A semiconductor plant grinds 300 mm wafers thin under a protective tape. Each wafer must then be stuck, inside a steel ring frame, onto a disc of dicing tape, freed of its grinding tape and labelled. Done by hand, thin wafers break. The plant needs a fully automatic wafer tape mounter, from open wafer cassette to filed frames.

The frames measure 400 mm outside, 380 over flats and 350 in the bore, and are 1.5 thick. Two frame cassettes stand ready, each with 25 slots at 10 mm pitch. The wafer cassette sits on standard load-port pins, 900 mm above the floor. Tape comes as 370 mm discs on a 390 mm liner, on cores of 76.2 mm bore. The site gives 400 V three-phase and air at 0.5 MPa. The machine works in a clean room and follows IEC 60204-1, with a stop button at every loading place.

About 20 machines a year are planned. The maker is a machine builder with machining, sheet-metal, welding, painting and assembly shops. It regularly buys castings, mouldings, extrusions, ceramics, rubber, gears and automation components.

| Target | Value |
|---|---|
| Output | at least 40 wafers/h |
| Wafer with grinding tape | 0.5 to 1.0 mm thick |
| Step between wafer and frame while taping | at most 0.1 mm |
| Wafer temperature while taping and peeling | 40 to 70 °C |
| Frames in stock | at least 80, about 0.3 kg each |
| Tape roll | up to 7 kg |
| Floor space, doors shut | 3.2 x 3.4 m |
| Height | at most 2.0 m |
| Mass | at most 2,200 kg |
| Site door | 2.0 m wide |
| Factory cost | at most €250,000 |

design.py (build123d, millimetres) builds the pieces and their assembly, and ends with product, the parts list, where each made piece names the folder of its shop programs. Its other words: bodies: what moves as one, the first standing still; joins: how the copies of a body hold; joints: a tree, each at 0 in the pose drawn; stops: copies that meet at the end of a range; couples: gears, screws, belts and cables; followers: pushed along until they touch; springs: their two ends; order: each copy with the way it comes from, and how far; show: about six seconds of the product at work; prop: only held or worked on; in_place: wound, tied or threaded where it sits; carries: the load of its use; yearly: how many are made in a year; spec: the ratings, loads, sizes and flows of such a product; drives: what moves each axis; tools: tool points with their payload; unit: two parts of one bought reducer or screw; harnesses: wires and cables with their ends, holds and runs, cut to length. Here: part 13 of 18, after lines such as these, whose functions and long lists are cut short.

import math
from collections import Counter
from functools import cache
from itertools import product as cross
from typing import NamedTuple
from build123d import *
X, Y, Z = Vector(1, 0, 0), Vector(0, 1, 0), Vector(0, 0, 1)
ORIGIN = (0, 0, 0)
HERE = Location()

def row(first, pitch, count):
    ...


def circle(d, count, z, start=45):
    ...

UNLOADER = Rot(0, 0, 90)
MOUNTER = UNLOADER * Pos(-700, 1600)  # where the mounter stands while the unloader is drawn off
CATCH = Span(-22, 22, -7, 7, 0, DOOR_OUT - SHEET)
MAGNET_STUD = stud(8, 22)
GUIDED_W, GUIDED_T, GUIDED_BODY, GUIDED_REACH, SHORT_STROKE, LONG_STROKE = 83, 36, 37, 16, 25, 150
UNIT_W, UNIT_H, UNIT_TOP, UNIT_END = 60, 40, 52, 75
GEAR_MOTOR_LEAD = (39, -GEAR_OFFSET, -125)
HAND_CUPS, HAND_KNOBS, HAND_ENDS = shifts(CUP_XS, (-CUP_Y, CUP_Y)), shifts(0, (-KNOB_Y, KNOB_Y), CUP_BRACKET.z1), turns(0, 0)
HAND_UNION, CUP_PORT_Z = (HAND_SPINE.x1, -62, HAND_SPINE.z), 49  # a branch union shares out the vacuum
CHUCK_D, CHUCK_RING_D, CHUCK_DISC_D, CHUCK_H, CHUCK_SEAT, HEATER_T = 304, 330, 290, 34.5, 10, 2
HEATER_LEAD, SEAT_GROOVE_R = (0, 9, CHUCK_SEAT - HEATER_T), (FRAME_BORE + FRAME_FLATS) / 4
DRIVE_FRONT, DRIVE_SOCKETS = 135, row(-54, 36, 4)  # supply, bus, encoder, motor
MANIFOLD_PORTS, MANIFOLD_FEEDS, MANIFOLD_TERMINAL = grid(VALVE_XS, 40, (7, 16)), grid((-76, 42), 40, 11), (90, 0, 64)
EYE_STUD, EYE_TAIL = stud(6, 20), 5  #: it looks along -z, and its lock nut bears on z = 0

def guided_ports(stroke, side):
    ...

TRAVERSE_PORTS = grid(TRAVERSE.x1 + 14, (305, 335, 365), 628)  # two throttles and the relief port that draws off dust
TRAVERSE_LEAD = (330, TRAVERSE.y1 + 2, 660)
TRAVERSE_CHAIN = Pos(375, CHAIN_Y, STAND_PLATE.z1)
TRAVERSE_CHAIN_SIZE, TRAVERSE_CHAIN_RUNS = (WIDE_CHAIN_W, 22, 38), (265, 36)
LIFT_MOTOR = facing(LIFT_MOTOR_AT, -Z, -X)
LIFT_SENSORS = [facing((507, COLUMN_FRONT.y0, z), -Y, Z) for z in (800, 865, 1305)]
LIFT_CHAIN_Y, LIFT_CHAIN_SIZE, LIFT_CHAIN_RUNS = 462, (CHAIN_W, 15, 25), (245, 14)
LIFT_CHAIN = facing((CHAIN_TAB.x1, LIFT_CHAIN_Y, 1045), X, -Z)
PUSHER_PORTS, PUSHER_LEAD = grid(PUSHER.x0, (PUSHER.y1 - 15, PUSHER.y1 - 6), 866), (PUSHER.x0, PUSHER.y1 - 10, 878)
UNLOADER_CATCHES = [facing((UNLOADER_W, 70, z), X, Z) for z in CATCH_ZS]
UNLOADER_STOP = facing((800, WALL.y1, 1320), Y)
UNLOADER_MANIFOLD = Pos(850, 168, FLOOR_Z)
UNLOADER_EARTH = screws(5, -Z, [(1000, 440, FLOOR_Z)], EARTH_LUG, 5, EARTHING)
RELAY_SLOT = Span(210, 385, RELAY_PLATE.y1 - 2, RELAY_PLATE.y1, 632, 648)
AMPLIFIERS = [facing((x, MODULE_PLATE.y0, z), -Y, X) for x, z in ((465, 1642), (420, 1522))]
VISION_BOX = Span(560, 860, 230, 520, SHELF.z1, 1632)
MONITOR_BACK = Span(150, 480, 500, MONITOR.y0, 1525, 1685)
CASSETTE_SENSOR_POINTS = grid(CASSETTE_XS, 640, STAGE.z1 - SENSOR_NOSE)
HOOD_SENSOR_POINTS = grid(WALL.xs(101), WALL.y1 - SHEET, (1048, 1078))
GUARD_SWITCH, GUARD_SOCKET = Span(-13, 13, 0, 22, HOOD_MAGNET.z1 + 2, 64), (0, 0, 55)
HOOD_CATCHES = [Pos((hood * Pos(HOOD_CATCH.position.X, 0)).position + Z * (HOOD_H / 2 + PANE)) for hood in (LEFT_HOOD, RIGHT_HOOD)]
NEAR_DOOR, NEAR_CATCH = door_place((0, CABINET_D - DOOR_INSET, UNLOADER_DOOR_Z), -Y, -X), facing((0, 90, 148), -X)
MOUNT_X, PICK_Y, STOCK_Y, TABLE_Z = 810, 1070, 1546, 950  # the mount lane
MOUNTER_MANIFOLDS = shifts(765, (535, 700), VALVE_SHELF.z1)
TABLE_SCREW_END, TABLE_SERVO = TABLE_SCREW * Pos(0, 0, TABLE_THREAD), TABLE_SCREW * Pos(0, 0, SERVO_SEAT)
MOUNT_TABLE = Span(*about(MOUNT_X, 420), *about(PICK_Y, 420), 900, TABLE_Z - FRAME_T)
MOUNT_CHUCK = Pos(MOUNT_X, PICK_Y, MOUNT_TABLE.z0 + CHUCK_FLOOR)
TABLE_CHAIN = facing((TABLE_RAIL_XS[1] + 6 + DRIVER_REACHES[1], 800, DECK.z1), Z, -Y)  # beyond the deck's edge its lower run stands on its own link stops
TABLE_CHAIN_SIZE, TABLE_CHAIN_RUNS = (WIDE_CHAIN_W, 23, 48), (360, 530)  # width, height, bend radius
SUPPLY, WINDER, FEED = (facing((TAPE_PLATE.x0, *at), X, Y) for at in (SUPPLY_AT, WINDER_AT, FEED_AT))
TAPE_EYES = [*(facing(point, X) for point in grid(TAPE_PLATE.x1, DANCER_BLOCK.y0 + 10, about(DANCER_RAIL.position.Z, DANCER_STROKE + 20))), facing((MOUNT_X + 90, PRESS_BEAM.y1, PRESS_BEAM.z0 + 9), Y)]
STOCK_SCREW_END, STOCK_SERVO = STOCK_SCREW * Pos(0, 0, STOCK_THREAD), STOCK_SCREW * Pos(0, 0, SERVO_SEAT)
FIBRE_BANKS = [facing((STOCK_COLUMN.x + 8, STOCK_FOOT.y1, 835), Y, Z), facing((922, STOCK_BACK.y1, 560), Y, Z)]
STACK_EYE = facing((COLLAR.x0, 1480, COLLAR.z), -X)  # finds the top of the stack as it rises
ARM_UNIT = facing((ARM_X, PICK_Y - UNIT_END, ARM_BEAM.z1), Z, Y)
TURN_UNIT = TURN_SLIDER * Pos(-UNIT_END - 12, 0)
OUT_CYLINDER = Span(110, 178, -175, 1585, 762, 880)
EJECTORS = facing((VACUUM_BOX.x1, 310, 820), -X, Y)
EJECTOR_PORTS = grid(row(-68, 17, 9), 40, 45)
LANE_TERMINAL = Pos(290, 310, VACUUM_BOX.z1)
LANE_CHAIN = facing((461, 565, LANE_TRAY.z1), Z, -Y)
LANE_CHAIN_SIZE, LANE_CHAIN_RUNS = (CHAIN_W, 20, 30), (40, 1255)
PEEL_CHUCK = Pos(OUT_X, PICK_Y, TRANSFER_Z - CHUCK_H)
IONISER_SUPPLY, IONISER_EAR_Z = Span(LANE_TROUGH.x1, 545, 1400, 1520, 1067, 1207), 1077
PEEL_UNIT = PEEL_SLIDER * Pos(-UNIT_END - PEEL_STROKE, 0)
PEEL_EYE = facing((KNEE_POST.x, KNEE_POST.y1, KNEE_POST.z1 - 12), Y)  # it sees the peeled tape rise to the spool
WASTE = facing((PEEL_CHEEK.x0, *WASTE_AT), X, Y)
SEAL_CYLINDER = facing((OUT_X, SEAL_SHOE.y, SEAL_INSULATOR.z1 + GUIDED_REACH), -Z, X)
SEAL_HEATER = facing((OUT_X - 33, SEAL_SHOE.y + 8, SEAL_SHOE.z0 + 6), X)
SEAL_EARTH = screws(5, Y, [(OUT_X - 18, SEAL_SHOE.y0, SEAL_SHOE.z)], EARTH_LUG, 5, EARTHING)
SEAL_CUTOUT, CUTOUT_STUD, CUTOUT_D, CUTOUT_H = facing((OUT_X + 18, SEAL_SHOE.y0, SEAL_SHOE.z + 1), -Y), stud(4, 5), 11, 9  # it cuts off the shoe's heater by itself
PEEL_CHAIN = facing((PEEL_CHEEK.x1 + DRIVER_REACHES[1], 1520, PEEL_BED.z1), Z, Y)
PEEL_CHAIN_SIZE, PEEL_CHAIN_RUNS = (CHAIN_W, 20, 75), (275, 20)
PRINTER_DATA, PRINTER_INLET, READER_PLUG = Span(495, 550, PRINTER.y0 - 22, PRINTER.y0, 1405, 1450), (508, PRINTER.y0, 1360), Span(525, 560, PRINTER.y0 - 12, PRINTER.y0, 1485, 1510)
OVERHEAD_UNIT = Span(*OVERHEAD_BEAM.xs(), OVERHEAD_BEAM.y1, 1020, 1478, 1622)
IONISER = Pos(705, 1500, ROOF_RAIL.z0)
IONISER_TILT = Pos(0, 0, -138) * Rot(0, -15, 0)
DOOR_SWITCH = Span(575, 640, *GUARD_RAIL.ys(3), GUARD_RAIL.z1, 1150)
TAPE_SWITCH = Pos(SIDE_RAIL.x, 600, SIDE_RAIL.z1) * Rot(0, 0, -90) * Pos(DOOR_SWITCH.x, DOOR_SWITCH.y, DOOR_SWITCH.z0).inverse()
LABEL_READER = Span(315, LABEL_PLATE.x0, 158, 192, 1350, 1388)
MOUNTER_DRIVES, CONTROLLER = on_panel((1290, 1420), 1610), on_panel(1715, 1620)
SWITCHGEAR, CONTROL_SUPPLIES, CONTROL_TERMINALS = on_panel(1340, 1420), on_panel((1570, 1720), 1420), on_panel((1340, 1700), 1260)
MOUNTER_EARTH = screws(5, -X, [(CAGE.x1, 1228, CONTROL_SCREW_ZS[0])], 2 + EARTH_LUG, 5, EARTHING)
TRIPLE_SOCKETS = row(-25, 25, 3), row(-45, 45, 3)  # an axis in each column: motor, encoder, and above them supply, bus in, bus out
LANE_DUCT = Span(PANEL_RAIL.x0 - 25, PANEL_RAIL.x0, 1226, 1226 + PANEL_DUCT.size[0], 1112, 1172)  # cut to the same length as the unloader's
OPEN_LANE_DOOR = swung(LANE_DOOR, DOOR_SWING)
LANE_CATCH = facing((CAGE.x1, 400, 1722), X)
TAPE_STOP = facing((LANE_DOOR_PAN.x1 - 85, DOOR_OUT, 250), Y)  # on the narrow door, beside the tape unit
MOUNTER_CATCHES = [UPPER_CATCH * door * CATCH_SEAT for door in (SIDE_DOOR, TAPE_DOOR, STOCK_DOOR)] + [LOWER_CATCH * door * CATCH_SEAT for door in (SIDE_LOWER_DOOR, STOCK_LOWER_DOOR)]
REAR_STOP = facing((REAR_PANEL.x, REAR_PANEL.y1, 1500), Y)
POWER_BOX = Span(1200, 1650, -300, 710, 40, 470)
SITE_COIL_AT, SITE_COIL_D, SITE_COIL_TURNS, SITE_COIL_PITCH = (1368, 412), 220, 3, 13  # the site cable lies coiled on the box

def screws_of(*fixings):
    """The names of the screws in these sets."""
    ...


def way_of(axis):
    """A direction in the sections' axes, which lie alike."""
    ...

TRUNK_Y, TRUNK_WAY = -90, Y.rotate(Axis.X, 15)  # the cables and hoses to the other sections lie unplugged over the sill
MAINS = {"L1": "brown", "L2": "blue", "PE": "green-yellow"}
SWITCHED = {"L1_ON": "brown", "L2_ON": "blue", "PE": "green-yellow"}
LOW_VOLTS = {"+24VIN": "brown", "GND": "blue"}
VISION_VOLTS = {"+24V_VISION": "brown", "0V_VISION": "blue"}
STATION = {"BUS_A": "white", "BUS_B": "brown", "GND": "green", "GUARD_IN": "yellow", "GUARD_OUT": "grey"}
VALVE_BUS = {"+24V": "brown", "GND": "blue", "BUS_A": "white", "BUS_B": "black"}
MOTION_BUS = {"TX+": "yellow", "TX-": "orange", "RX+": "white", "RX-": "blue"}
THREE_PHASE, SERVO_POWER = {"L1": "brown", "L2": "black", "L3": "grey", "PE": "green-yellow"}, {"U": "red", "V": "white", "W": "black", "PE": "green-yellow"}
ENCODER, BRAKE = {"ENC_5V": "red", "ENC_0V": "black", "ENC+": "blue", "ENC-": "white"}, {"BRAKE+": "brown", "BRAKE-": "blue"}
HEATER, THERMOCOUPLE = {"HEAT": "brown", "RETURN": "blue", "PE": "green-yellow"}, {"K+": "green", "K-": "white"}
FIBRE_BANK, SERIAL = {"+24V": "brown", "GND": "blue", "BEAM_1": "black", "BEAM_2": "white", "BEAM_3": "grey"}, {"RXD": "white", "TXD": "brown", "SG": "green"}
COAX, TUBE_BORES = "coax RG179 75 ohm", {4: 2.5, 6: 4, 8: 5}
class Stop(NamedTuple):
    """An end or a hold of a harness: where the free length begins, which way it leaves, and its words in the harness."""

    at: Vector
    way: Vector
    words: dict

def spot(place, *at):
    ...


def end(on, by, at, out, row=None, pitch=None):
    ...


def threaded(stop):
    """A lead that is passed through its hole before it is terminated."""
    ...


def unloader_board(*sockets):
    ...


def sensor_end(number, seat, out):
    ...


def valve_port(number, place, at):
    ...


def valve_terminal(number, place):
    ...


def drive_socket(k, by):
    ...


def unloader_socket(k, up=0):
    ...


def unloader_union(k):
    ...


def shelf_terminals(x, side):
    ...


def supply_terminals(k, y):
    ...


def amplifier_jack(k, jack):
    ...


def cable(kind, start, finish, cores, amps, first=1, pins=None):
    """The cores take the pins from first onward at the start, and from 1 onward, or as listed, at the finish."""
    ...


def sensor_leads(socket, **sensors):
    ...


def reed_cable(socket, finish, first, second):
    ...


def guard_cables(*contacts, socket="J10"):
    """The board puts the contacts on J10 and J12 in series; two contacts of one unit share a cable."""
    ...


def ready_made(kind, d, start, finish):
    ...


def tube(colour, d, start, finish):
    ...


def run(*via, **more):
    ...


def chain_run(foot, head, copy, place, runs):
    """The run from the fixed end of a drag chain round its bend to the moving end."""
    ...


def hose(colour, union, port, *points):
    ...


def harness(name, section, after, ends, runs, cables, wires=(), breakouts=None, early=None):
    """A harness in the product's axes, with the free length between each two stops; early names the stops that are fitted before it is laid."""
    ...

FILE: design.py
def unloader_harnesses():
    in_unloader = lambda name, **words: harness(name, UNLOADER, "Door catch-1", **words)
    return [
        in_unloader(
            "Unloader mains and video",
            ends={
                "mains": unloader_socket(0, 6), "video": unloader_socket(2),
                "earth": end(screws_of(UNLOADER_EARTH)[0], "ring M5", tuple(UNLOADER_EARTH.seats[0].position), -Y, Z),
                "terminals": shelf_terminals(57.5, 1), "camera in": amplifier_jack(0, 2),
                "vision link": end("Vision controller-1", "D-sub 9", (VISION_BOX.x1, 262, 1450), X, Y),
            },
            runs=[
                run("mains", (965, 380, 185), (995, 400, 135), "earth"),
                run("mains", (970, 430, 215), (1050, 490, 330), "riser 1"),
                run("video", (975, 420, 388), (1060, 495, 425), "riser 1"),
                run("riser 1", "riser 2", "riser 3", "riser 4", (1050, 490, 1300), (1022, 462, 1400), (1020, 420, 1445), "shelf way"),
                run("shelf way", (985, 240, 1425), (948, 185, 1434), "terminals"),
                run("shelf way", (990, 272, 1440), "vision link"),
                run("shelf way", (990, 230, 1418), (920, 207, 1417), "shelf 2", (735, 185, 1417), (712, 120, 1417), "shelf 3", (520, 100, 1440), (491, 82, 1520), "camera in"),
            ],
            cables=[
                cable("1.5 cable", "mains", "terminals", MAINS, 2),
                cable("0.14 screened cable", "video", "vision link", SERIAL, 0.01, pins=(2, 3, 5)),
                ready_made(COAX, 2.6, "video", "camera in"),
            ],
            wires=[["PE", "mains.4", "earth.1", "2.5 mm2 green-yellow"]],
        ),
        in_unloader(
            "Drive supply",
            ends={"switched mains": unloader_socket(0, -6), "drive": drive_socket(0, "pluggable 5.08 3")},
            runs=[
                run("switched mains", (948, 420, 184), (935, 545, 205), (905, 595, 270), (840, 607, 290), (550, 607, 275), (260, 607, 280), (215, 600, 240), (212, 612, 185),
                    (214, 655, 195), (215, 650, 255), "panel mains", (218, 660, 440), (228, 760, 500), (262, 825, 514), "drive"),
            ],
            cables=[cable("1.5 cable", "switched mains", "drive", SWITCHED, 1)],
        ),
        in_unloader(
            "Unloader signals",
            ends={
                **unloader_board("J1", "J2", "J3", "J6", "J10"), "signals": unloader_socket(1), "drive": drive_socket(1, "RJ45"), "valves": valve_terminal(1, UNLOADER_MANIFOLD),
                "24 V": shelf_terminals(-2.5, 1), "stop": end("Stop button-1", "screw", spot(UNLOADER_STOP, 0, 0, -40), -Y, X, 8),
                **{f"catch {k}": end(f"Door catch-{k}", "lead", spot(place, 0, CATCH.y0, 14), Y) for k, place in enumerate(UNLOADER_CATCHES, 1)},
                "guard": sensor_end(3, HOOD_SENSOR_POINTS[2], -Y), "shut": sensor_end(4, HOOD_SENSOR_POINTS[3], -Y), "cassette": sensor_end(6, CASSETTE_SENSOR_POINTS[1], -Z),
            },
            runs=[
                run("signals", (935, 420, 262), (935, 455, 205), (910, 447, 145), "trunk 1"),
                run("valves", (1000, 175, 185), (1055, 225, 138), "door corner"),
                run("catch 1", (1100, 103, 238), (1070, 140, 175), (1050, 220, 138), "door corner"),
                run("catch 2", (1100, 103, 1296), (1082, 70, 1260), "front post 3", "front post 2", "front post 1", (1078, 60, 250), (1048, 170, 142), "door corner"),
                run("door corner", (1056, 370, 136), (1040, 455, 134), (965, 475, 127), "trunk 1"),
                run("trunk 1", (960, 490, 132), (1040, 525, 200), "rear post 1", "rear post 2", "rear post 3", "rear post 4", cover="ties"),
                run("rear post 3", (1052, 515, 1020), (1022, 497, 1046), "guard"),
                run("rear post 3", (1056, 520, 1040), (1024, 495, 1076), "shut"),
                run("rear post 4", (1045, 520, 1285), (980, 500, 1322), (880, 484, 1326), (818, 482, 1320), "stop"),
                run("rear post 4", (1035, 495, 1320), (1002, 465, 1400), (995, 425, 1436), "shelf 1", (940, 240, 1422), (892, 180, 1432), "24 V"),
                run("trunk 1", (795, 440, 150), (737, 437, 184), (670, 432, 155), "trunk 2", "trunk 3", (230, 385, 155), (155, 410, 186), (120, 475, 190), (150, 547, 188), (225, 625, 140),
                    "trunk 4", (430, 650, 175), "panel 1", "panel 2", (478, 675, 680), (470, 698, 770), "bench", cover="sleeve"),
                run("panel 1", (450, 690, 420), (400, 800, 468), (342, 845, 478), "drive"),
                run("cassette", (765, 643, 806), (730, 660, 800), "bench right", (540, 695, 800), "bench"),
                *[run("bench", (x + 22, 680, 787), (x, 640, 777), ref) for ref, x in (("J1", 331), ("J2", 315), ("J3", 298), ("J10", 279))],
                run("bench", (365, 688, 775), (345, 645, 740), "J6"),
            ],
            cables=[
                cable("0.34 cable", "24 V", "J1", LOW_VOLTS, 1),
                cable("0.25 screened cable", "signals", "J2", STATION, 0.05),
                cable("0.14 screened cable", "signals", "drive", MOTION_BUS, 0.02, 6, (1, 2, 3, 6)),
                cable("0.25 screened cable", "J3", "valves", VALVE_BUS, 0.4),
                *guard_cables("stop", "catch 1", "catch 2"),
                *sensor_leads("J6", GUARD_B="guard", HOOD_B="shut", CASSETTE_B="cassette"),
            ],
        ),
        in_unloader(
            "Unloader guards",
            ends={
                **unloader_board("J12"), "near door": threaded(end("Door magnet-9", "lead", spot(NEAR_CATCH, 0, 0, -MAGNET_STUD.length), X)),
                **{f"hood {k}": end(f"Guard switch-{k}", "M8 4", spot(place, GUARD_SOCKET), -Y) for k, place in enumerate(HOOD_CATCHES, 1)},
            },
            runs=[
                run("hood 1", (487, 512, 1298), (492, 550, 1350), "hood wall 1"),
                run("hood 2", (610, 512, 1298), (560, 552, 1358), "hood wall 1"),
                run("hood wall 1", "hood wall 2", (75, 536, 1372), (22, 530, 1335), "near post 1", "near post 2", "near post 3", (40, 522, 725), (72, 555, 690), (100, 592, 682), "relay plate"),
                run("near door", (62, 105, 142), "near floor 1", "near floor 2", (55, 490, 165), "near post 5", "near post 4", (40, 522, 640), (72, 555, 672), (100, 592, 678), "relay plate"),
                run("relay plate", (230, 622, 678), (305, 650, 690), "J12"),
            ],
            cables=guard_cables("near door", "hood 1", "hood 2", socket="J12"),
        ),
        in_unloader(
            "Left cassette",
            early={"bench edge": "Post block-1"},
            ends={**unloader_board("J5"), "guard": sensor_end(1, HOOD_SENSOR_POINTS[0], -Y), "shut": sensor_end(2, HOOD_SENSOR_POINTS[1], -Y), "cassette": sensor_end(5, CASSETTE_SENSOR_POINTS[0], -Z)},
            runs=[
                run("guard", (88, 512, 1042), (52, 524, 1018), "left post"),
                run("shut", (78, 497, 1074), (46, 522, 1030), "left post"),
                run("left post", (55, 530, 890), (100, 545, 832), (132, 574, 822), (160, 597, 820), "bench edge", (278, 606, 840), (312, 628, 832), (308, 642, 800), "bench left"),
                run("cassette", (320, 645, 805), (295, 650, 796), "bench left"),
                run("bench left", (225, 660, 785), (228, 645, 742), "J5"),
            ],
            cables=sensor_leads("J5", GUARD_A="guard", HOOD_A="shut", CASSETTE_A="cassette"),
        ),
        in_unloader(
            "Lift column",
            ends={
                **unloader_board("J4", "J7", "J9"), "power": drive_socket(3, "Mini-Fit 2x2"), "feedback": drive_socket(2, "Micro-Fit 2x2"),
                "motor": end("Lift motor-1", "lead", spot(LIFT_MOTOR, 0, 26, -95), -Z),
                **{f"sensor {k}": end(f"Lift sensor-{k}", "lead", spot(place, 5, 12, 13), -X) for k, place in enumerate(LIFT_SENSORS, 1)},
                **{f"valve {k}": valve_port(1, UNLOADER_MANIFOLD, port) for k, port in enumerate(MANIFOLD_PORTS[:2], 1)},
                **{f"port {k}": end("Pusher cylinder-1", "fitting", port, -X) for k, port in zip("AB", PUSHER_PORTS)},
                "reeds": end("Pusher cylinder-1", "lead", PUSHER_LEAD, -X),
            },
            breakouts={"slot": ((272, 600, RELAY_SLOT.z), Y)},
            runs=[
                run("power", (296, 830, 380), (280, 855, 260), (268, 815, 150), "servo floor"),
                run("feedback", (292, 840, 410), (272, 872, 270), (265, 825, 148), "servo floor"),
                run("servo floor", (265, 640, 172), (258, 547, 195), (215, 490, 245), "stand leg"),
                *[run(f"valve {k}", "pusher tubes 1") for k in (1, 2)],
                run("pusher tubes 1", (785, 338, 150), (737, 356, 180), (670, 345, 150), "pusher tubes 2", "pusher tubes 3", (270, 350, 190), (185, 450, 270), "stand leg"),
                run("stand leg", (205, 465, 475), (258, 452, 555), (298, 457, 606), "chain foot", cover="ties"),
                run("chain foot", (300, 482, 632), (274, 535, 640), "slot"),
                *[run("slot", (x, 640, 652), (x, 640, 688), ref) for ref, x in (("J9", 257), ("J4", 273), ("J7", 290))],
                chain_run("chain foot", "chain head", "Traverse chain-1", TRAVERSE_CHAIN, TRAVERSE_CHAIN_RUNS),
                run("chain head", (520, 470, 709), (480, 460, 738), (478, 428, 780), "column foot 1", "column foot 2", (484, 240, 792), (492, 203, 803), (524, 188, 836), "motor", cover="sleeve"),
                run("column foot 1", (480, 325, 804), (468, 275, 806), (477, 253, 805), "sensor 1"),
                run("column foot 1", (484, 325, 822), (470, 280, 860), (477, 254, 870), "sensor 2"),
                run("column foot 1", (490, 320, 825), (492, 288, 890), "column edge 1", "column edge 2", "column edge 3", (484, 280, 1275), (474, 260, 1305), "sensor 3"),
                run("chain head", (515, 480, 712), (470, 478, 770), (480, 445, 900), "tab back", (486, 428, 1085), (494, 447, 1110), (501, 465, 1088), "tab"),
                chain_run("tab", "link", "Lift chain-1", LIFT_CHAIN, LIFT_CHAIN_RUNS),
                run("link", (564, 461, 852), (588, 450, 870), (622, 424, 864), "chute"),
                run("chute", (705, 435, 858), (708, 490, 865), "port A"),
                run("chute", (700, 435, 858), (700, 497, 865), "port B"),
                run("chute", (702, 435, 864), (704, 494, 877), "reeds"),
            ],
            cables=[
                cable("0.5 screened robot cable", "power", "motor", SERVO_POWER, 0.9),
                cable("0.14 screened robot cable", "feedback", "motor", ENCODER, 0.1, pins=(5, 6, 7, 8)),
                cable("0.25 robot cable", "J9", "motor", {"+24V": "brown", "OUTPUT": "white"}, 0.27, pins=(9, 10)),
                *sensor_leads("J4", LIMIT_LOW="sensor 1", HOME="sensor 2", LIMIT_HIGH="sensor 3"),
                reed_cable("J7", "reeds", "PUSHER_BACK", "PUSHER_OUT"),
                tube("green", 4, "valve 1", "port A"),
                tube("green", 4, "valve 2", "port B"),
            ],
        ),
        in_unloader(
            "Traverse switches",
            ends={**unloader_board("J8"), "reeds": end("Traverse cylinder-1", "lead", TRAVERSE_LEAD, Y)},
            runs=[run("reeds", (330, 500, 652), (326, 585, 640), (320, 632, 655), (316, 632, 688), "J8")],
            cables=[reed_cable("J8", "reeds", "TRAVERSE_A", "TRAVERSE_B")],
        ),
        in_unloader(
            "Traverse tubes",
            ends={
                **{f"valve {k}": valve_port(1, UNLOADER_MANIFOLD, port) for k, port in zip("AB", MANIFOLD_PORTS[6:8])},
                **{f"port {k}": end("Traverse cylinder-1", "fitting", port, -Z) for k, port in zip("AB", TRAVERSE_PORTS)},
            },
            runs=[
                *[run(f"valve {k}", "traverse tubes") for k in "AB"],
                run("traverse tubes", (818, 345, 175), (775, 300, 310), "stand end"),
                *[run("stand end", f"port {k}") for k in "AB"],
            ],
            cables=[tube("black", 6, f"valve {k}", f"port {k}") for k in "AB"],
        ),
        in_unloader("Unloader air", **hose("yellow", unloader_union(1), valve_port(1, UNLOADER_MANIFOLD, MANIFOLD_FEEDS[0]), (990, 405, 236), (915, 410, 236), (820, 380, 215), (770, 290, 145))),
        in_unloader("Unloader exhaust", **hose("black", unloader_union(0), valve_port(1, UNLOADER_MANIFOLD, MANIFOLD_FEEDS[1]), (1000, 408, 164), (940, 425, 152), (885, 380, 142), (880, 300, 133))),
        in_unloader("Traverse suction", **hose("black", unloader_union(3), end("Traverse cylinder-1", "fitting", TRAVERSE_PORTS[2], -Z), (990, 410, 338), (900, 430, 345), (800, 400, 450))),
        in_unloader(
            "Shelf supplies",
            ends={
                "mains": shelf_terminals(57.5, -1), "24 V": shelf_terminals(-2.5, -1),
                "lower in": supply_terminals(0, -17), "lower out": supply_terminals(0, 8), "upper in": supply_terminals(1, -17),
            },
            breakouts={"duct mouth": ((790, 33, 1436), X), "duct": ((640, 24, 1430), X)},
            runs=[
                run("mains", (925, 14, 1436), (860, 18, 1436), "duct mouth"),
                run("24 V", (868, 24, 1440), "duct mouth"),
                run("duct mouth", "duct", **{"in": "Shelf duct-1"}),
                run("duct", (590, 26, 1432), (578, 49, 1440), (562, 80, 1480), (560, 84, 1525), "lower out", dressed=True),
                run("duct", (575, 22, 1430), (558, 49, 1436), (536, 76, 1465), (540, 84, 1506), "lower in", dressed=True),
                run("duct", (557, 20, 1426), (538, 49, 1432), (538, 80, 1480), (542, 84, 1575), "upper in", dressed=True),
            ],
            cables=[cable("0.75 cable", "mains", "lower in", MAINS, 0.6), cable("0.75 cable", "mains", "upper in", MAINS, 0.6), cable("0.5 cable", "lower out", "24 V", LOW_VOLTS, 1)],
        ),
        in_unloader(
            "Vision mains",
            ends={"terminals": shelf_terminals(25.5, 1), "controller": end("Vision controller-1", "C13", (VISION_BOX.x1, 300, 1500), X, Y)},
            runs=[run("terminals", (925, 190, 1460), (955, 262, 1495), "controller")],
            cables=[cable("0.75 cable", "terminals", "controller", MAINS, 0.8)],
        ),
        in_unloader(
            "Vision 24 V",
            ends={
                "supply": supply_terminals(1, 8), "monitor": end("Monitor-1", "barrel", (200, MONITOR_BACK.y, MONITOR_BACK.z0), -Z),
                **{f"amplifier {k}": end(f"Camera amplifier-{k}", "ferrule", spot(place, -13, 31, 43), Z, X, 8) for k, place in enumerate(AMPLIFIERS, 1)},
            },
            runs=[
                run("supply", (535, 84, 1645), (510, 80, 1705), (470, 77, 1715), "amplifier 1"),
                run("amplifier 1", (432, 80, 1712), (404, 84, 1680), (405, 78, 1610), "amplifier 2"),
                run("amplifier 2", (385, 80, 1592), (340, 100, 1550), (260, 170, 1435), "plate end 2", (215, 400, 1420), (201, 500, 1445), "monitor"),
            ],
            cables=[cable("0.5 cable", start, finish, VISION_VOLTS, 1.5) for start, finish in (("supply", "amplifier 1"), ("amplifier 1", "amplifier 2"), ("amplifier 2", "monitor"))],
        ),
        in_unloader(
            "Picture",
            ends={
                "camera out": amplifier_jack(0, 1), "picture in": amplifier_jack(1, 0), "picture out": amplifier_jack(1, 1),
                "vision in": end("Vision controller-1", "BNC", (VISION_BOX.x0, 270, 1450), -X), "vision out": end("Vision controller-1", "BNC", (VISION_BOX.x0, 310, 1450), -X),
                "monitor": end("Monitor-1", "BNC", (410, MONITOR_BACK.y, MONITOR_BACK.z0), -Z),
            },
            runs=[
                run("camera out", (470, 92, 1500), (440, 104, 1428), (360, 104, 1419), "plate end 1"),
                run("picture in", (380, 80, 1430), (343, 105, 1419), "plate end 1"),
                run("picture out", (400, 72, 1425), (345, 90, 1418), "plate end 1"),
                run("plate end 1", (370, 235, 1422), (460, 268, 1444), "vision in"),
                run("plate end 1", (360, 260, 1422), (460, 308, 1444), "vision out"),
                run("plate end 1", (360, 320, 1418), (405, 460, 1425), "monitor"),
            ],
            cables=[ready_made(COAX, 2.6, *pair) for pair in (("camera out", "vision in"), ("vision out", "picture in"), ("picture out", "monitor"))],
        ),
        in_unloader(
            "Touch screen",
            ends={"controller": end("Vision controller-1", "USB-A", (VISION_BOX.x0, 400, 1450), -X, Y), "monitor": end("Monitor-1", "USB-B", (445, MONITOR_BACK.y, MONITOR_BACK.z0), -Z, X)},
            runs=[run("controller", (470, 420, 1440), (447, 495, 1448), "monitor")],
            cables=[ready_made("USB cable", 4, "controller", "monitor")],
        ),
    ]


def in_mounter(name, **words):
    return harness(name, MOUNTER, "@rear panel", **words)


def guard_loop(*branches):
    """The contacts lie in series: each branch runs from one to the next, and its white core leads back to the terminals."""
    cables, net = [], 0
    for k, contacts in enumerate(branches):
        back = f"GUARD_{net + len(contacts)}"
        for start, finish in zip(("guards", *contacts), contacts):
            cables.append(cable("0.5 grey cable", start, finish, {back: "white", f"GUARD_{net}": "brown"}, 0.05, 2 * k + 1 if start == "guards" else 2, (2, 1)))
            net += 1
    return cables


def of(owner, cores):
    """The nets of one axis or heater; earth and the 24 V supply are common."""
    return {net if net in ("PE", "+24V", "GND") else f"{owner.upper()}_{net}": colour for net, colour in cores.items()}


def placed_end(on, by, place, at, out, row=None, pitch=None):
    """An end given in the axes of its own copy."""
    turned_way = lambda way: Vector(spot(place, way)) - place.position
    return end(on, by, spot(place, at), turned_way(out), row and turned_way(row), pitch)


def eye_end(number, place):
    return placed_end(f"Photo sensor-{number}", "lead", place, (0, 0, EYE_TAIL), Z)


def site_coil(steps=12):
    """Points along the turns of the site cable."""
    ring = circle(SITE_COIL_D, steps, POWER_BOX.z1 + SITE_COIL_PITCH / 2, -90)
    return [spot(Pos(*SITE_COIL_AT, SITE_COIL_PITCH * k / steps), ring[k % steps]) for k in range(SITE_COIL_TURNS * steps + 1)]


def loose_end(at, out):
    return Stop(Vector(at), out, {"by": "open", "at": at, "out": way_of(out)})


def triple_socket(axis, level, by):
    stop = placed_end(f"Triple servo drive-{axis // 3 + 1}", by, MOUNTER_DRIVES[axis // 3], (TRIPLE_SOCKETS[0][axis % 3], TRIPLE_SOCKETS[1][level], DRIVE_FRONT), Z, Y)
    return stop._replace(words={**stop.words, "keyed": "marked sleeve"})


def control_terminals(k, x, side, deck, pitch=8):
    return placed_end(f"Terminal row-{k + 2}", "ferrule", CONTROL_TERMINALS[k], (x, side * 22, deck), Y * side, X, pitch)


def switchgear_terminals(k, side, pitch=9):
    return placed_end("Switchgear-1", "ferrule", SWITCHGEAR[0], (39 * k - 60, side * 42, 36), Y * side, X, pitch)


def controller_socket(k, y, by, pitch=None):
    return placed_end("Controller-1", by, CONTROLLER[0], (31.5 * k - 63, y, 95), Z, Y, pitch)


def cylinder_ports(name, copy, place, side, stroke=SHORT_STROKE):
    return {f"{name} {k}": placed_end(copy, "fitting", place, at, X * side) for k, at in zip("AB", guided_ports(stroke, side))}


def valve_pair(name, manifold, valve):
    return {f"{name} valve {k}": valve_port(manifold + 2, MOUNTER_MANIFOLDS[manifold], port) for k, port in zip("AB", MANIFOLD_PORTS[2 * valve:])}


def tube_pair(name, colour="blue", d=4):
    return [tube(colour, d, f"{name} valve {k}", f"{name} {k}") for k in "AB"]


def ejector(k):
    return placed_end("Ejector bank-1", "fitting", EJECTORS, EJECTOR_PORTS[k], Y)


def hand_union(number, place):
    return placed_end(f"Hand spine-{number}", "fitting", place, HAND_UNION, X)


def cup_ends(number, place):
    """The union and the four cups of a hand; their elbows look toward its middle."""
    inward = lambda cup: Y * -math.copysign(1, cup.position.Y)
    cups = {f"cup {k}": placed_end(f"Suction cup-{k}", "fitting", place * cup, inward(cup) * 3 + Z * CUP_PORT_Z, inward(cup)) for k, cup in enumerate(HAND_CUPS, 4 * number - 3)}
    return {f"hand {number}": hand_union(number, place), **cups}


def cup_runs(number, place):
    ways = [(40, -76, 29), (20, -112, 43), (-30, -150, 48)], [(56, -50, 38), (56, 10, 45), (0, 62, 44), (-40, 115, 48)], [(62, -95, 40)], [(66, -30, 44), (64, 70, 46)]
    return [run(f"hand {number}", *(spot(place, at) for at in way), f"cup {k}") for k, way in enumerate(ways, 4 * number - 3)]


def cup_tubes(number):
    return [tube("blue", 4, f"hand {number}", f"cup {k}") for k in range(4 * number - 3, 4 * number + 1)]


def chuck_ports(name, number, place, table, copy, r=SEAT_GROOVE_R):
    seat = (table.x, table.y - r, table.z0)
    return {f"{name} chuck": placed_end(f"Chuck body-{number}", "fitting", place, (0, 0, CHUCK_SEAT), -Z), f"{name} seat": end(copy, "fitting", seat, -Z)}

def mounter_cables():
    servos = {  # lead, amps, brake
        "table": (placed_end("Table servo-1", "lead", TABLE_SERVO, (0, 33, -90), -Z), 1.6, False),
        "stock": (placed_end("Stock servo-1", "lead", STOCK_SERVO, (0, 39, -108), Y), 2.8, True),
        "arm": (placed_end("Arm unit-1", "lead", ARM_UNIT, (-70, -10, 1), -Z), 0.9, False),
        "turnover": (placed_end("Turnover unit-1", "lead", TURN_UNIT, (-70, 0, UNIT_H - 1), Z), 0.9, True),
        "peel": (placed_end("Arm unit-2", "lead", PEEL_UNIT, (-70, -19, 15), -Y), 0.9, False),
        "overhead": (end("Overhead unit-1", "lead", (OVERHEAD_UNIT.x1, OVERHEAD_UNIT.y, 1570), X), 1.6, False),
    }
    motors = {"supply": ("Gear motor-1", SUPPLY), "feed": ("Gear motor-2", FEED), "winder": ("Torque motor-1", WINDER), "waste": ("Torque motor-2", WASTE)}
    heaters = {"mount": 2, "peel": 2, "seal": 0.5}  # amps
    guards = (("magnet 5", "stock switch", "stop", "magnet 3"), ("magnet 4", "magnet 1"), ("tape switch", "tape stop", "magnet 8", "magnet 2"))
    supply_side = lambda k, y: placed_end(f"Power supply-{k + 3}", "ferrule", CONTROL_SUPPLIES[k], (-42, y, 36), -X, Y, 7)
    return [
        in_mounter(
            "Site cable",
            ends={"transformer": end("Transformer box-1", "lead", (POWER_BOX.x0, 200, 240), -X), "site": loose_end((POWER_BOX.x1 + 60, 60, POWER_BOX.z1 + 8), -X)},
            runs=[run("transformer", (1150, 200, 300), (1152, 205, 440), (1205, 225, 492), "transformer top", *site_coil(), (1470, 250, 495), (1540, 100, 480), "site")],
            cables=[cable("2.5 mains cable", "site", "transformer", of("site", THREE_PHASE), 8)],
        ),
        in_mounter(
            "Feeder",
            ends={"transformer": end("Transformer box-1", "lead", (POWER_BOX.x0 + 80, POWER_BOX.y1, 160), Y), "isolator": switchgear_terminals(0, -1),
                  "earth": end(screws_of(MOUNTER_EARTH)[0], "ring M5", spot(MOUNTER_EARTH.seats[0], 0, 0, -2), Z, X)},
            runs=[run("transformer", "feeder 2", "feeder 1", (1162, 1225, 1040), "feeder panel", (1195, 1240, 1290), "isolator"), run("isolator", (1175, 1245, 1300), "earth")],
            cables=[cable("4 cable", "transformer", "isolator", THREE_PHASE, 16)],
            wires=[["PE", "isolator.4", "earth.1", "4 mm2 green-yellow"]],
        ),
        in_mounter(
            "Switched mains",
            ends={"contactor": switchgear_terminals(1, 1), "relays": control_terminals(0, -2, -1, 30), **{f"drive {k}": triple_socket(3 * k - 3, 2, "pluggable 5.08 3") for k in (1, 2)}},
            runs=[run("contactor", (1325, 1285, 1565), "drive 1"), run("drive 1", (1350, 1330, 1655), "drive 2"), run("contactor", (1225, 1540, 1335), "relays")],
            cables=[cable("1.5 cable", start, finish, SWITCHED, 6) for start, finish in (("contactor", "drive 1"), ("drive 1", "drive 2"), ("contactor", "relays"))],
        ),
        in_mounter(
            "Control mains",
            ends={"breaker": switchgear_terminals(0, 1), "supply 1": supply_side(0, 8), "supply 2": supply_side(1, 8)},
            runs=[run("breaker", "cabinet 1", (1162, 1488, 1492), (1184, 1502, 1438), "supply 1"), run("cabinet 1", (1180, 1615, 1465), "supply 2")],
            cables=[cable("0.75 cable", "breaker", f"supply {k}", MAINS, 0.6) for k in (1, 2)],
        ),
        in_mounter(
            "Control 24 V",
            ends={"field supply": supply_side(0, -19), "logic supply": supply_side(1, -19), "terminals": control_terminals(1, -10, 1, 10), "controller": controller_socket(4, -25, "ferrule", 7)},
            runs=[run("field supply", (1175, 1500, 1375), "cabinet 2", "terminals"), run("logic supply", (1225, 1580, 1380), "cabinet 2"), run("cabinet 2", "cabinet 3", (1275, 1790, 1575), "controller")],
            cables=[cable("0.5 cable", start, finish, {"+24V": "brown", "GND": "blue"}, 3) for start, finish in (("field supply", "terminals"), ("logic supply", "controller"))],
        ),
        *[
            in_mounter(name, ends={"out": source, "in": triple_socket(axis, 2, "RJ45")}, runs=[run("out", bow, "in")], cables=[ready_made("Cat5e cable", 5, "out", "in")])
            for name, source, axis, bow in (("Motion bus", controller_socket(0, 30, "RJ45"), 4, (1355, 1535, 1670)), ("Drive link", triple_socket(5, 2, "RJ45"), 1, (1365, 1368, 1690)))
        ],
        in_mounter(
            "Servos",
            ends={key: stop for k, (name, (lead, _, _)) in enumerate(servos.items())
                  for key, stop in ((name, lead), (f"{name} power", triple_socket(k, 0, "Mini-Fit 2x3")), (f"{name} encoder", triple_socket(k, 1, "Micro-Fit 2x2")))},
            breakouts={"fan": ((1345, 1400, 1440), Z), **{f"duct {k}": ((LANE_DUCT.x - 2, y, LANE_DUCT.z0 + 14), Y) for k, y in enumerate(LANE_DUCT.ys(5), 1)}},
            runs=[
                *[run(f"{name} {kind}", "fan") for name in servos for kind in ("power", "encoder")],
                run("fan", "servo panel", (1165, 1460, 930), "servo column 1", "servo column 2", (1120, 1375, 330), "servo 1", "servo 2", cover="ties"),
                run("servo 1", (935, 1420, 160), "stock"),
                run("servo 2", "table servo 1", "table servo 2", "table leg 1", "table leg 2", (725, 395, 775), "table"),
                run("servo 2", "arm servo", "arm rail", (1105, 930, 780), "arm"),
                run("servo 2", "lane servos", "lane servo rail", cover="ties"),
                run("lane servo rail", (500, 1090, 730), "turnover"),
                run("lane servo rail", (470, 1135, 615), "peel servo 1", "peel servo 2", (400, 1165, 1020), (490, 1160, 1050), (503, 1140, 1100), (450, 1115, 1128), "peel"),
                run("servo panel", (1195, 1570, 1100), (1200, 1680, 1066), (1152, 1758, 1060), (1128, 1825, 1060), (1128, 1866, 1092), "duct 2", cover="sleeve"),
                run("duct 2", "duct 1", **{"in": "Panel duct-2"}),
                run("duct 1", (1108, 1182, 1185), (1062, 1174, 1285), "mullion 1", "mullion 2", (1080, 1155, 1695), (1060, 1080, 1715), "overhead", cover="conduit 12"),
            ],
            cables=[
                *[cable("0.5 screened cable", f"{name} power", name, of(name, SERVO_POWER | (BRAKE if braked else {})), amps) for name, (_, amps, braked) in servos.items()],
                *[cable("0.14 screened cable" if name == "overhead" else "0.25 screened cable", f"{name} encoder", name, of(name, ENCODER), 0.1, pins=(7, 8, 9, 10)) for name in servos],
            ],
        ),
        in_mounter(
            "Motors and heaters",
            early={"table foot": "@screw post", "table head": "@table saddles", "over chain": "Mount table-1", "under table": "Mount table-1"},
            ends={
                "motor relays": control_terminals(0, 30, 1, 34, 5.5), "outlets": control_terminals(0, 30, 1, 16), "heater relays": switchgear_terminals(3, -1, 3.5),
                "temperatures": controller_socket(1, -20, "ferrule", 5), "printer": end("Label printer-1", "C13", spot(Pos(0, -8), PRINTER_INLET), -Y, X),
                **{name: placed_end(copy, "lead", place, GEAR_MOTOR_LEAD, X) for name, (copy, place) in motors.items()},
                **{f"{name} heater": placed_end(f"Chuck heater-{k}", "lead", place, HEATER_LEAD, -Z) for k, name, place in ((1, "mount", MOUNT_CHUCK), (2, "peel", PEEL_CHUCK))},
                "seal heater": placed_end("Seal heater-1", "lead", SEAL_HEATER, ORIGIN, -Z), "trunks": loose_end((430, TRUNK_Y, 185), TRUNK_WAY),
                **valve_pair("shoe", 1, 0), **cylinder_ports("shoe", "Short cylinder-2", SEAL_CYLINDER, -1),
                "shoe earth": end(screws_of(SEAL_EARTH)[0], "ring M5", tuple(SEAL_EARTH.seats[0].position), -X, -Y),
                "cut-out": end("Seal thermostat-1", "lead", tuple(SEAL_CUTOUT.position + (0, 2 - CUTOUT_H, CUTOUT_D / 2)), Z),
                "mount ejector": ejector(8), **chuck_ports("mount", 1, MOUNT_CHUCK, MOUNT_TABLE, "Mount table-1"),
            },
            runs=[
                run("motor relays", (1180, 1400, 1315), "power panel"),
                run("outlets", (1165, 1415, 1325), "power panel"),
                run("heater relays", "power panel"),
                run("temperatures", "power panel"),
                run("power panel", (1185, 1400, 1025), "power leg 1", "power leg 2", (1115, 1235, 265), "power 1", "power 2", "power lane 1", "power lane 2", "power rail", cover="ties"),
                run("power 2", "power front 1", "power front 2", cover="ties"),
                run("power front 2", (890, 140, 140), "power sill 1", "power sill 2", (470, 110, 150), (432, 30, 192), "trunks"),
                run("power front 2", "power post 1", "power post 2", "power post 3", "power post 4", "power head 1", "power head 2", (575, 25, 1580), "printer"),
                run("power rail", (505, 830, 750), "tape plate 1", "tape plate 2", "tape plate 3", "supply"),
                run("tape plate 1", "feed"),
                run("tape plate 2", "winder"),
                run("power rail", (485, 870, 570), "power deck 1", "power deck 2", "peel riser 1", "peel riser 2", (245, 1345, 1025), (206, 1350, 1095), (204, 1420, 1122), "peel foot", cover="ties"),
                run("power deck 2", (380, 1275, 590), (330, 1225, 615), (325, 1135, 622), (325, 1080, 700), "peel heater"),
                *[run(f"shoe valve {k}", "seal tubes") for k in "AB"],
                run("seal tubes", (600, 895, 525), "seal rail 1", "seal rail 2", (475, 1300, 585), "peel riser 1"),
                chain_run("peel foot", "peel head", "Peel chain-1", PEEL_CHAIN, PEEL_CHAIN_RUNS),
                run("peel head", "cheek 1", "cheek 2", (178, 1332, 1280), "seal", cover="ties"),
                run("cheek 1", (160, 1585, 1400), "waste"),
                run("seal", (246, 1314, 1324), (246, 1300, 1302), (236, 1306, 1282), (250, 1316, 1268), "seal heater"),
                run("seal heater", (270, 1316, 1267), (262, 1305, 1268), (275, 1294, 1268), "shoe earth"),
                run("seal heater", (264, 1315, 1271), (254, 1298, 1282), (275, 1276, 1294), (322, 1272, 1297), (341, 1283, 1290), "cut-out"),
                *[run("seal", f"shoe {k}") for k in "AB"],
                run("power leg 1", (1050, 1110, 580), "table rail", "table way", (985, 925, 725), (985, 875, 765), "table foot"),
                run("mount ejector", (635, 555, 675), "table vacuum 1", "table vacuum 2", (905, 1060, 725), "table way"),
                chain_run("table foot", "table head", "Table chain-1", TABLE_CHAIN, TABLE_CHAIN_RUNS),
                run("table head", "over chain", (958, 1086, 892), "under table"),
                run("under table", (836, 1092, 878), (812, 1082, 892), "mount heater"),
                run("under table", (838, 1078, 880), (813, 1070, 895), "mount chuck"),
                run("mount chuck", (810, 1040, 872), (810, 920, 868), "mount seat"),
            ],
            cables=[
                *[cable("0.5 robot cable", "motor relays", name, of(name, SERVO_POWER), 0.3, 4 * k + 1) for k, name in enumerate(motors)],
                *[cable("0.5 robot cable", "heater relays", f"{name} heater", of(name, HEATER), amps, 3 * k + 1) for k, (name, amps) in enumerate(heaters.items())],
                *[cable("0.5 robot cable", "temperatures", f"{name} heater", of(name, THERMOCOUPLE), 0, 2 * k + 1, (4, 5)) for k, name in enumerate(heaters)],
                cable("0.14 robot cable", "cut-out", "seal heater", {"SEAL_HEAT": "brown", "SEAL_LIMIT": "white"}, heaters["seal"], pins=(1, 6)),  # in series with the heater
                cable("0.75 cable", "outlets", "printer", MAINS, 0.8),
                *[cable("1.5 cable", "outlets", "trunks", cores, 3.3, k, row(k - 3, 1, 3)) for k, cores in ((4, MAINS), (7, SWITCHED), (10, SWITCHED))],
                *tube_pair("shoe"),
                tube("blue", 4, "mount ejector", "mount chuck"),
                tube("blue", 4, "mount chuck", "mount seat"),
            ],
            wires=[["PE", "seal heater.3", "shoe earth.1", "0.75 mm2 green-yellow flex"]],
        ),
        in_mounter(
            "Mounter signals",
            early={"rear mullion 3": "@mounter cage", "side mullion 5": "@mounter cage"},
            ends={
                "guards": control_terminals(1, 30, 1, 34, 5), "field": control_terminals(1, 25, 1, 22, 3.5), "links": controller_socket(2, 0, "ferrule", 5),
                "stop": end("Stop button-2", "screw", spot(REAR_STOP, 0, 0, -40), -Y, X, 8),
                "tape stop": placed_end("Stop button-4", "screw", OPEN_LANE_DOOR * TAPE_STOP, (0, 0, -40), -Z, X, 8),
                **{f"magnet {k}": threaded(placed_end(f"Door magnet-{k}", "lead", place, (0, 0, -MAGNET_STUD.length), -Z)) for k, place in (*enumerate(MOUNTER_CATCHES, 1), (8, LANE_CATCH))},
                **{f"{name} switch": placed_end(f"Door switch-{k}", "lead", place, (DOOR_SWITCH.x0, DOOR_SWITCH.y, DOOR_SWITCH.z), -X) for k, name, place in ((1, "stock", HERE), (2, "tape", TAPE_SWITCH))},
                **{f"{name} fibres": placed_end(f"Fibre amplifier-{k + 1}", "lead", FIBRE_BANKS[k], (-31, 0, 15), -X) for k, name in enumerate(("column", "lift"))},
                **{f"valves {k}": valve_terminal(k + 1, place) for k, place in enumerate(MOUNTER_MANIFOLDS, 1)},
                "ejector bus": placed_end("Ejector bank-1", "lead", EJECTORS, (76.5, -10, 40), X), "remote": placed_end("Remote terminal-1", "ferrule", LANE_TERMINAL, (31, 8, 32), Y, X, 5),
                "ioniser": end("Ioniser supply-1", "ferrule", (IONISER_SUPPLY.x1 - 32, IONISER_SUPPLY.y1 - 5, 1095), Y, Z, 8), "stack": eye_end(4, STACK_EYE),
                "printer": end("Label printer-1", "lead", (PRINTER_DATA.x, PRINTER_DATA.y0, PRINTER_DATA.z), -Y), "trunks": loose_end((520, TRUNK_Y, 185), TRUNK_WAY),
            },
            runs=[
                run("guards", (1175, 1640, 1310), "signal panel", cover="ties"),
                run("field", (1170, 1675, 1335), "signal panel", cover="ties"),
                run("links", "signal panel"),
                run("signal panel", (1200, 1630, 1035), "signal column 1", "signal column 2", (1135, 1750, 365), "signal rear 1", "signal rear 2", "signal 1", "signal 2", "signal 3", "signal 4", "signal 5", cover="sleeve"),
                run("signal column 1", (1125, 1735, 720), "column fibres"),
                run("signal column 1", (1120, 1745, 655), "lift loop"),
                run("lift loop", (1095, 1765, 400), (1010, 1785, 310), (926, 1772, 400), "lift fibres"),
                run("signal rear 2", "magnet 5"),
                run("signal rear 2", "rear mullion 1", "rear mullion 2", cover="ties"),
                run("rear mullion 2", (520, 1845, 1045), "stock switch"),
                run("stock switch", (520, 1868, 1118), (430, 1866, 1128), "rear mullion 3", "rear mullion 4"),
                run("rear mullion 2", "ioniser"),
                run("rear mullion 2", (480, 1640, 950), (540, 1490, TABLE_Z), "stack"),
                run("rear mullion 4", (386, 1838, 1500), (250, 1822, 1502), "stop"),
                run("stop", (250, 1820, 1512), (380, 1836, 1545), "rear mullion 5", "magnet 3"),
                run("signal 4", "bus rail", (570, 485, 575), "bus shelf", (1018, 440, 584), "valves 1"),
                run("valves 1", (878, 550, 615), (868, 618, 655), (878, 685, 615), "valves 2"),
                run("bus rail", "ejector bus"),
                run("ejector bus", (380, 440, 885), (285, 405, 940), (274, 387, 985), (300, 372, 1022), "remote"),
                run("signal 4", "side floor", "magnet 4"),
                run("side floor", *(f"side mullion {k}" for k in range(1, 7)), "magnet 1"),
                run("signal 5", (620, 280, 130), (760, 290, 140), (810, 200, 165), (720, 125, 175), (570, 100, 182), (522, 20, 194), "trunks", cover="ties"),
                run("signal 5", (605, 185, 145), "signal sill 1", "signal sill 2", "signal post 1", "signal post 2", "signal post 3", "signal post 4", "signal head 1", "signal head 2", (580, 25, 1570), "printer"),
                run("signal post 4", "tape head"),
                run("signal post 2", (1118, 50, 830), (1150, 85, 960), (1215, 60, 1100), "lane door", spot(OPEN_LANE_DOOR, 120, 5, 225), spot(OPEN_LANE_DOOR, 295, -55, 250), "tape stop"),
                run("tape head", (1105, 360, 1715), "magnet 8"),
                run("magnet 8", (1092, 425, 1715), (1090, 500, 1700), (1092, 550, 1706), "magnet 2"),
                run("signal sill 2", "guard rail leg", (1080, 410, 650), "guard rail post", (1100, 440, 935), (1095, 650, 1030), "tape switch"),
            ],
            cables=[
                *guard_loop(*guards),
                *[cable("0.25 screened cable", *pair, VALVE_BUS, 1.2) for pair in (("field", "ejector bus"), ("ejector bus", "valves 1"), ("valves 1", "valves 2"), ("ejector bus", "remote"))],
                *[cable("0.14 robot cable", "field", f"{name} fibres", of(name, FIBRE_BANK), 0.1, first) for name, first in (("column", 5), ("lift", 10))],
                cable("0.25 cable", "field", "ioniser", {"+24V": "brown", "GND": "blue"}, 1.3, 15),
                cable("0.14 cable", "field", "stack", {"+24V": "brown", "STACK_TOP": "black", "GND": "blue"}, 0.03, 27),
                *[cable("0.25 screened grey cable", "field", "trunks", of(name, STATION), 0.05, k + 16, row(k, 1, 5)) for k, name in ((1, "unloader"), (6, "loader"))],
                cable("0.25 screened grey cable", "links", "trunks", of("unloader", MOTION_BUS) | of("loader", MOTION_BUS), 0.02, 1, row(11, 1, 8)),
                cable("0.25 screened grey cable", "links", "printer", of("printer", SERIAL), 0.01, 9),
            ],
        ),
        in_mounter(
            "Outfeed reeds",
            ends={"cylinder": end("Outfeed cylinder-1", "lead", (OUT_CYLINDER.x, 280, OUT_CYLINDER.z0), -Z), "remote": placed_end("Remote terminal-1", "ferrule", LANE_TERMINAL, (-38, 8, 32), Y, X, 5)},
            runs=[run("cylinder", (190, 265, 690), (238, 230, 770), "reeds", (245, 250, 950), (262, 360, 950), (266, 386, 985), (262, 368, 1016), "remote")],
            cables=[cable("0.14 cable", "remote", "cylinder", {"+24V": "brown", "OUTFEED_OUT": "black", "OUTFEED_IN": "white", "OUTFEED_LABEL": "grey"}, 0.01)],
        ),
        in_mounter(
            "Tape sensors",
            early={"web side 2": "Photo sensor-2", "lane foot": "Stand pad-3"},
            ends={
                "remote": placed_end("Remote terminal-1", "ferrule", LANE_TERMINAL, (-5, 8, 32), Y, X, 3.8),
                **{f"eye {k}": eye_end(k, place) for k, place in enumerate(TAPE_EYES, 1)}, "peel eye": eye_end(5, PEEL_EYE),
            },
            runs=[
                run("eye 3", (902, 868, 1064), (905, 880, 1105), "top bar 1", "top bar 2", "top bar 3", (600, 862, 1142), (592, 830, 1166), (590, 790, 1162), "web side 1", (592, 715, 1145), (596, 692, 1172), (596, 655, 1172), (590, 632, 1140), "web side 2"),
                run("eye 1", (600, 648, 1146), (590, 630, 1136), "web side 2"),
                run("eye 2", (600, 662, 1212), (592, 652, 1172), (590, 630, 1140), "web side 2"),
                run("web side 2", "web side 3", (565, 480, 1130), (480, 445, 1122), (425, 410, 1095), (420, 397, 1010), "box top", (320, 392, 1035), (287, 360, 1028), "remote"),
                run("box top", (408, 420, 990), (404, 560, 990), (418, 602, 994), (446, 609, 996), (461, 592, 995.3), "lane foot"),
                chain_run("lane foot", "lane head", "Lane chain-1", LANE_CHAIN, LANE_CHAIN_RUNS),
                run("lane head", (461, 1832, 1072), (461, 1852, 1100), "knee 1", "knee 2", (461, 1868, 1290), "peel eye"),
            ],
            cables=sensor_leads("remote", DANCER_LOW="eye 1", DANCER_HIGH="eye 2", DISC_EDGE="eye 3", TAPE_PEELED="peel eye"),
        ),
        in_mounter(
            "Ioniser",
            early={"ioniser mullion 1": "@mounter cage"},
            ends={"supply": end("Ioniser supply-1", "ferrule", (IONISER_SUPPLY.x1 - 32, IONISER_SUPPLY.y1 - 5, 1122), Y, Z, 8), "blower": placed_end("Ioniser-1", "lead", IONISER * IONISER_TILT, (-45, 0, 40), Z)},
            runs=[run("supply", (512, 1700, 1110), (505, 1865, 1095), (455, 1888, 1090), "ioniser mullion 1", "ioniser mullion 2", "ioniser mullion 3", "ioniser rail", (615, 1520, 1665), "blower")],
            cables=[cable("0.34 cable", "supply", "blower", {"BLOWER+": "brown", "BLOWER-": "blue"}, 0.9)],
        ),
        in_mounter(
            "Label reader",
            ends={"printer": end("Label printer-1", "lead", (READER_PLUG.x, READER_PLUG.y0, READER_PLUG.z), -Y), "reader": end("Label reader-1", "lead", (LABEL_READER.x0 + 30, LABEL_READER.y0, LABEL_READER.z), -Y)},
            runs=[run("printer", "reader")],
            cables=[ready_made("grey USB cable", 4, "printer", "reader")],
        ),
    ]
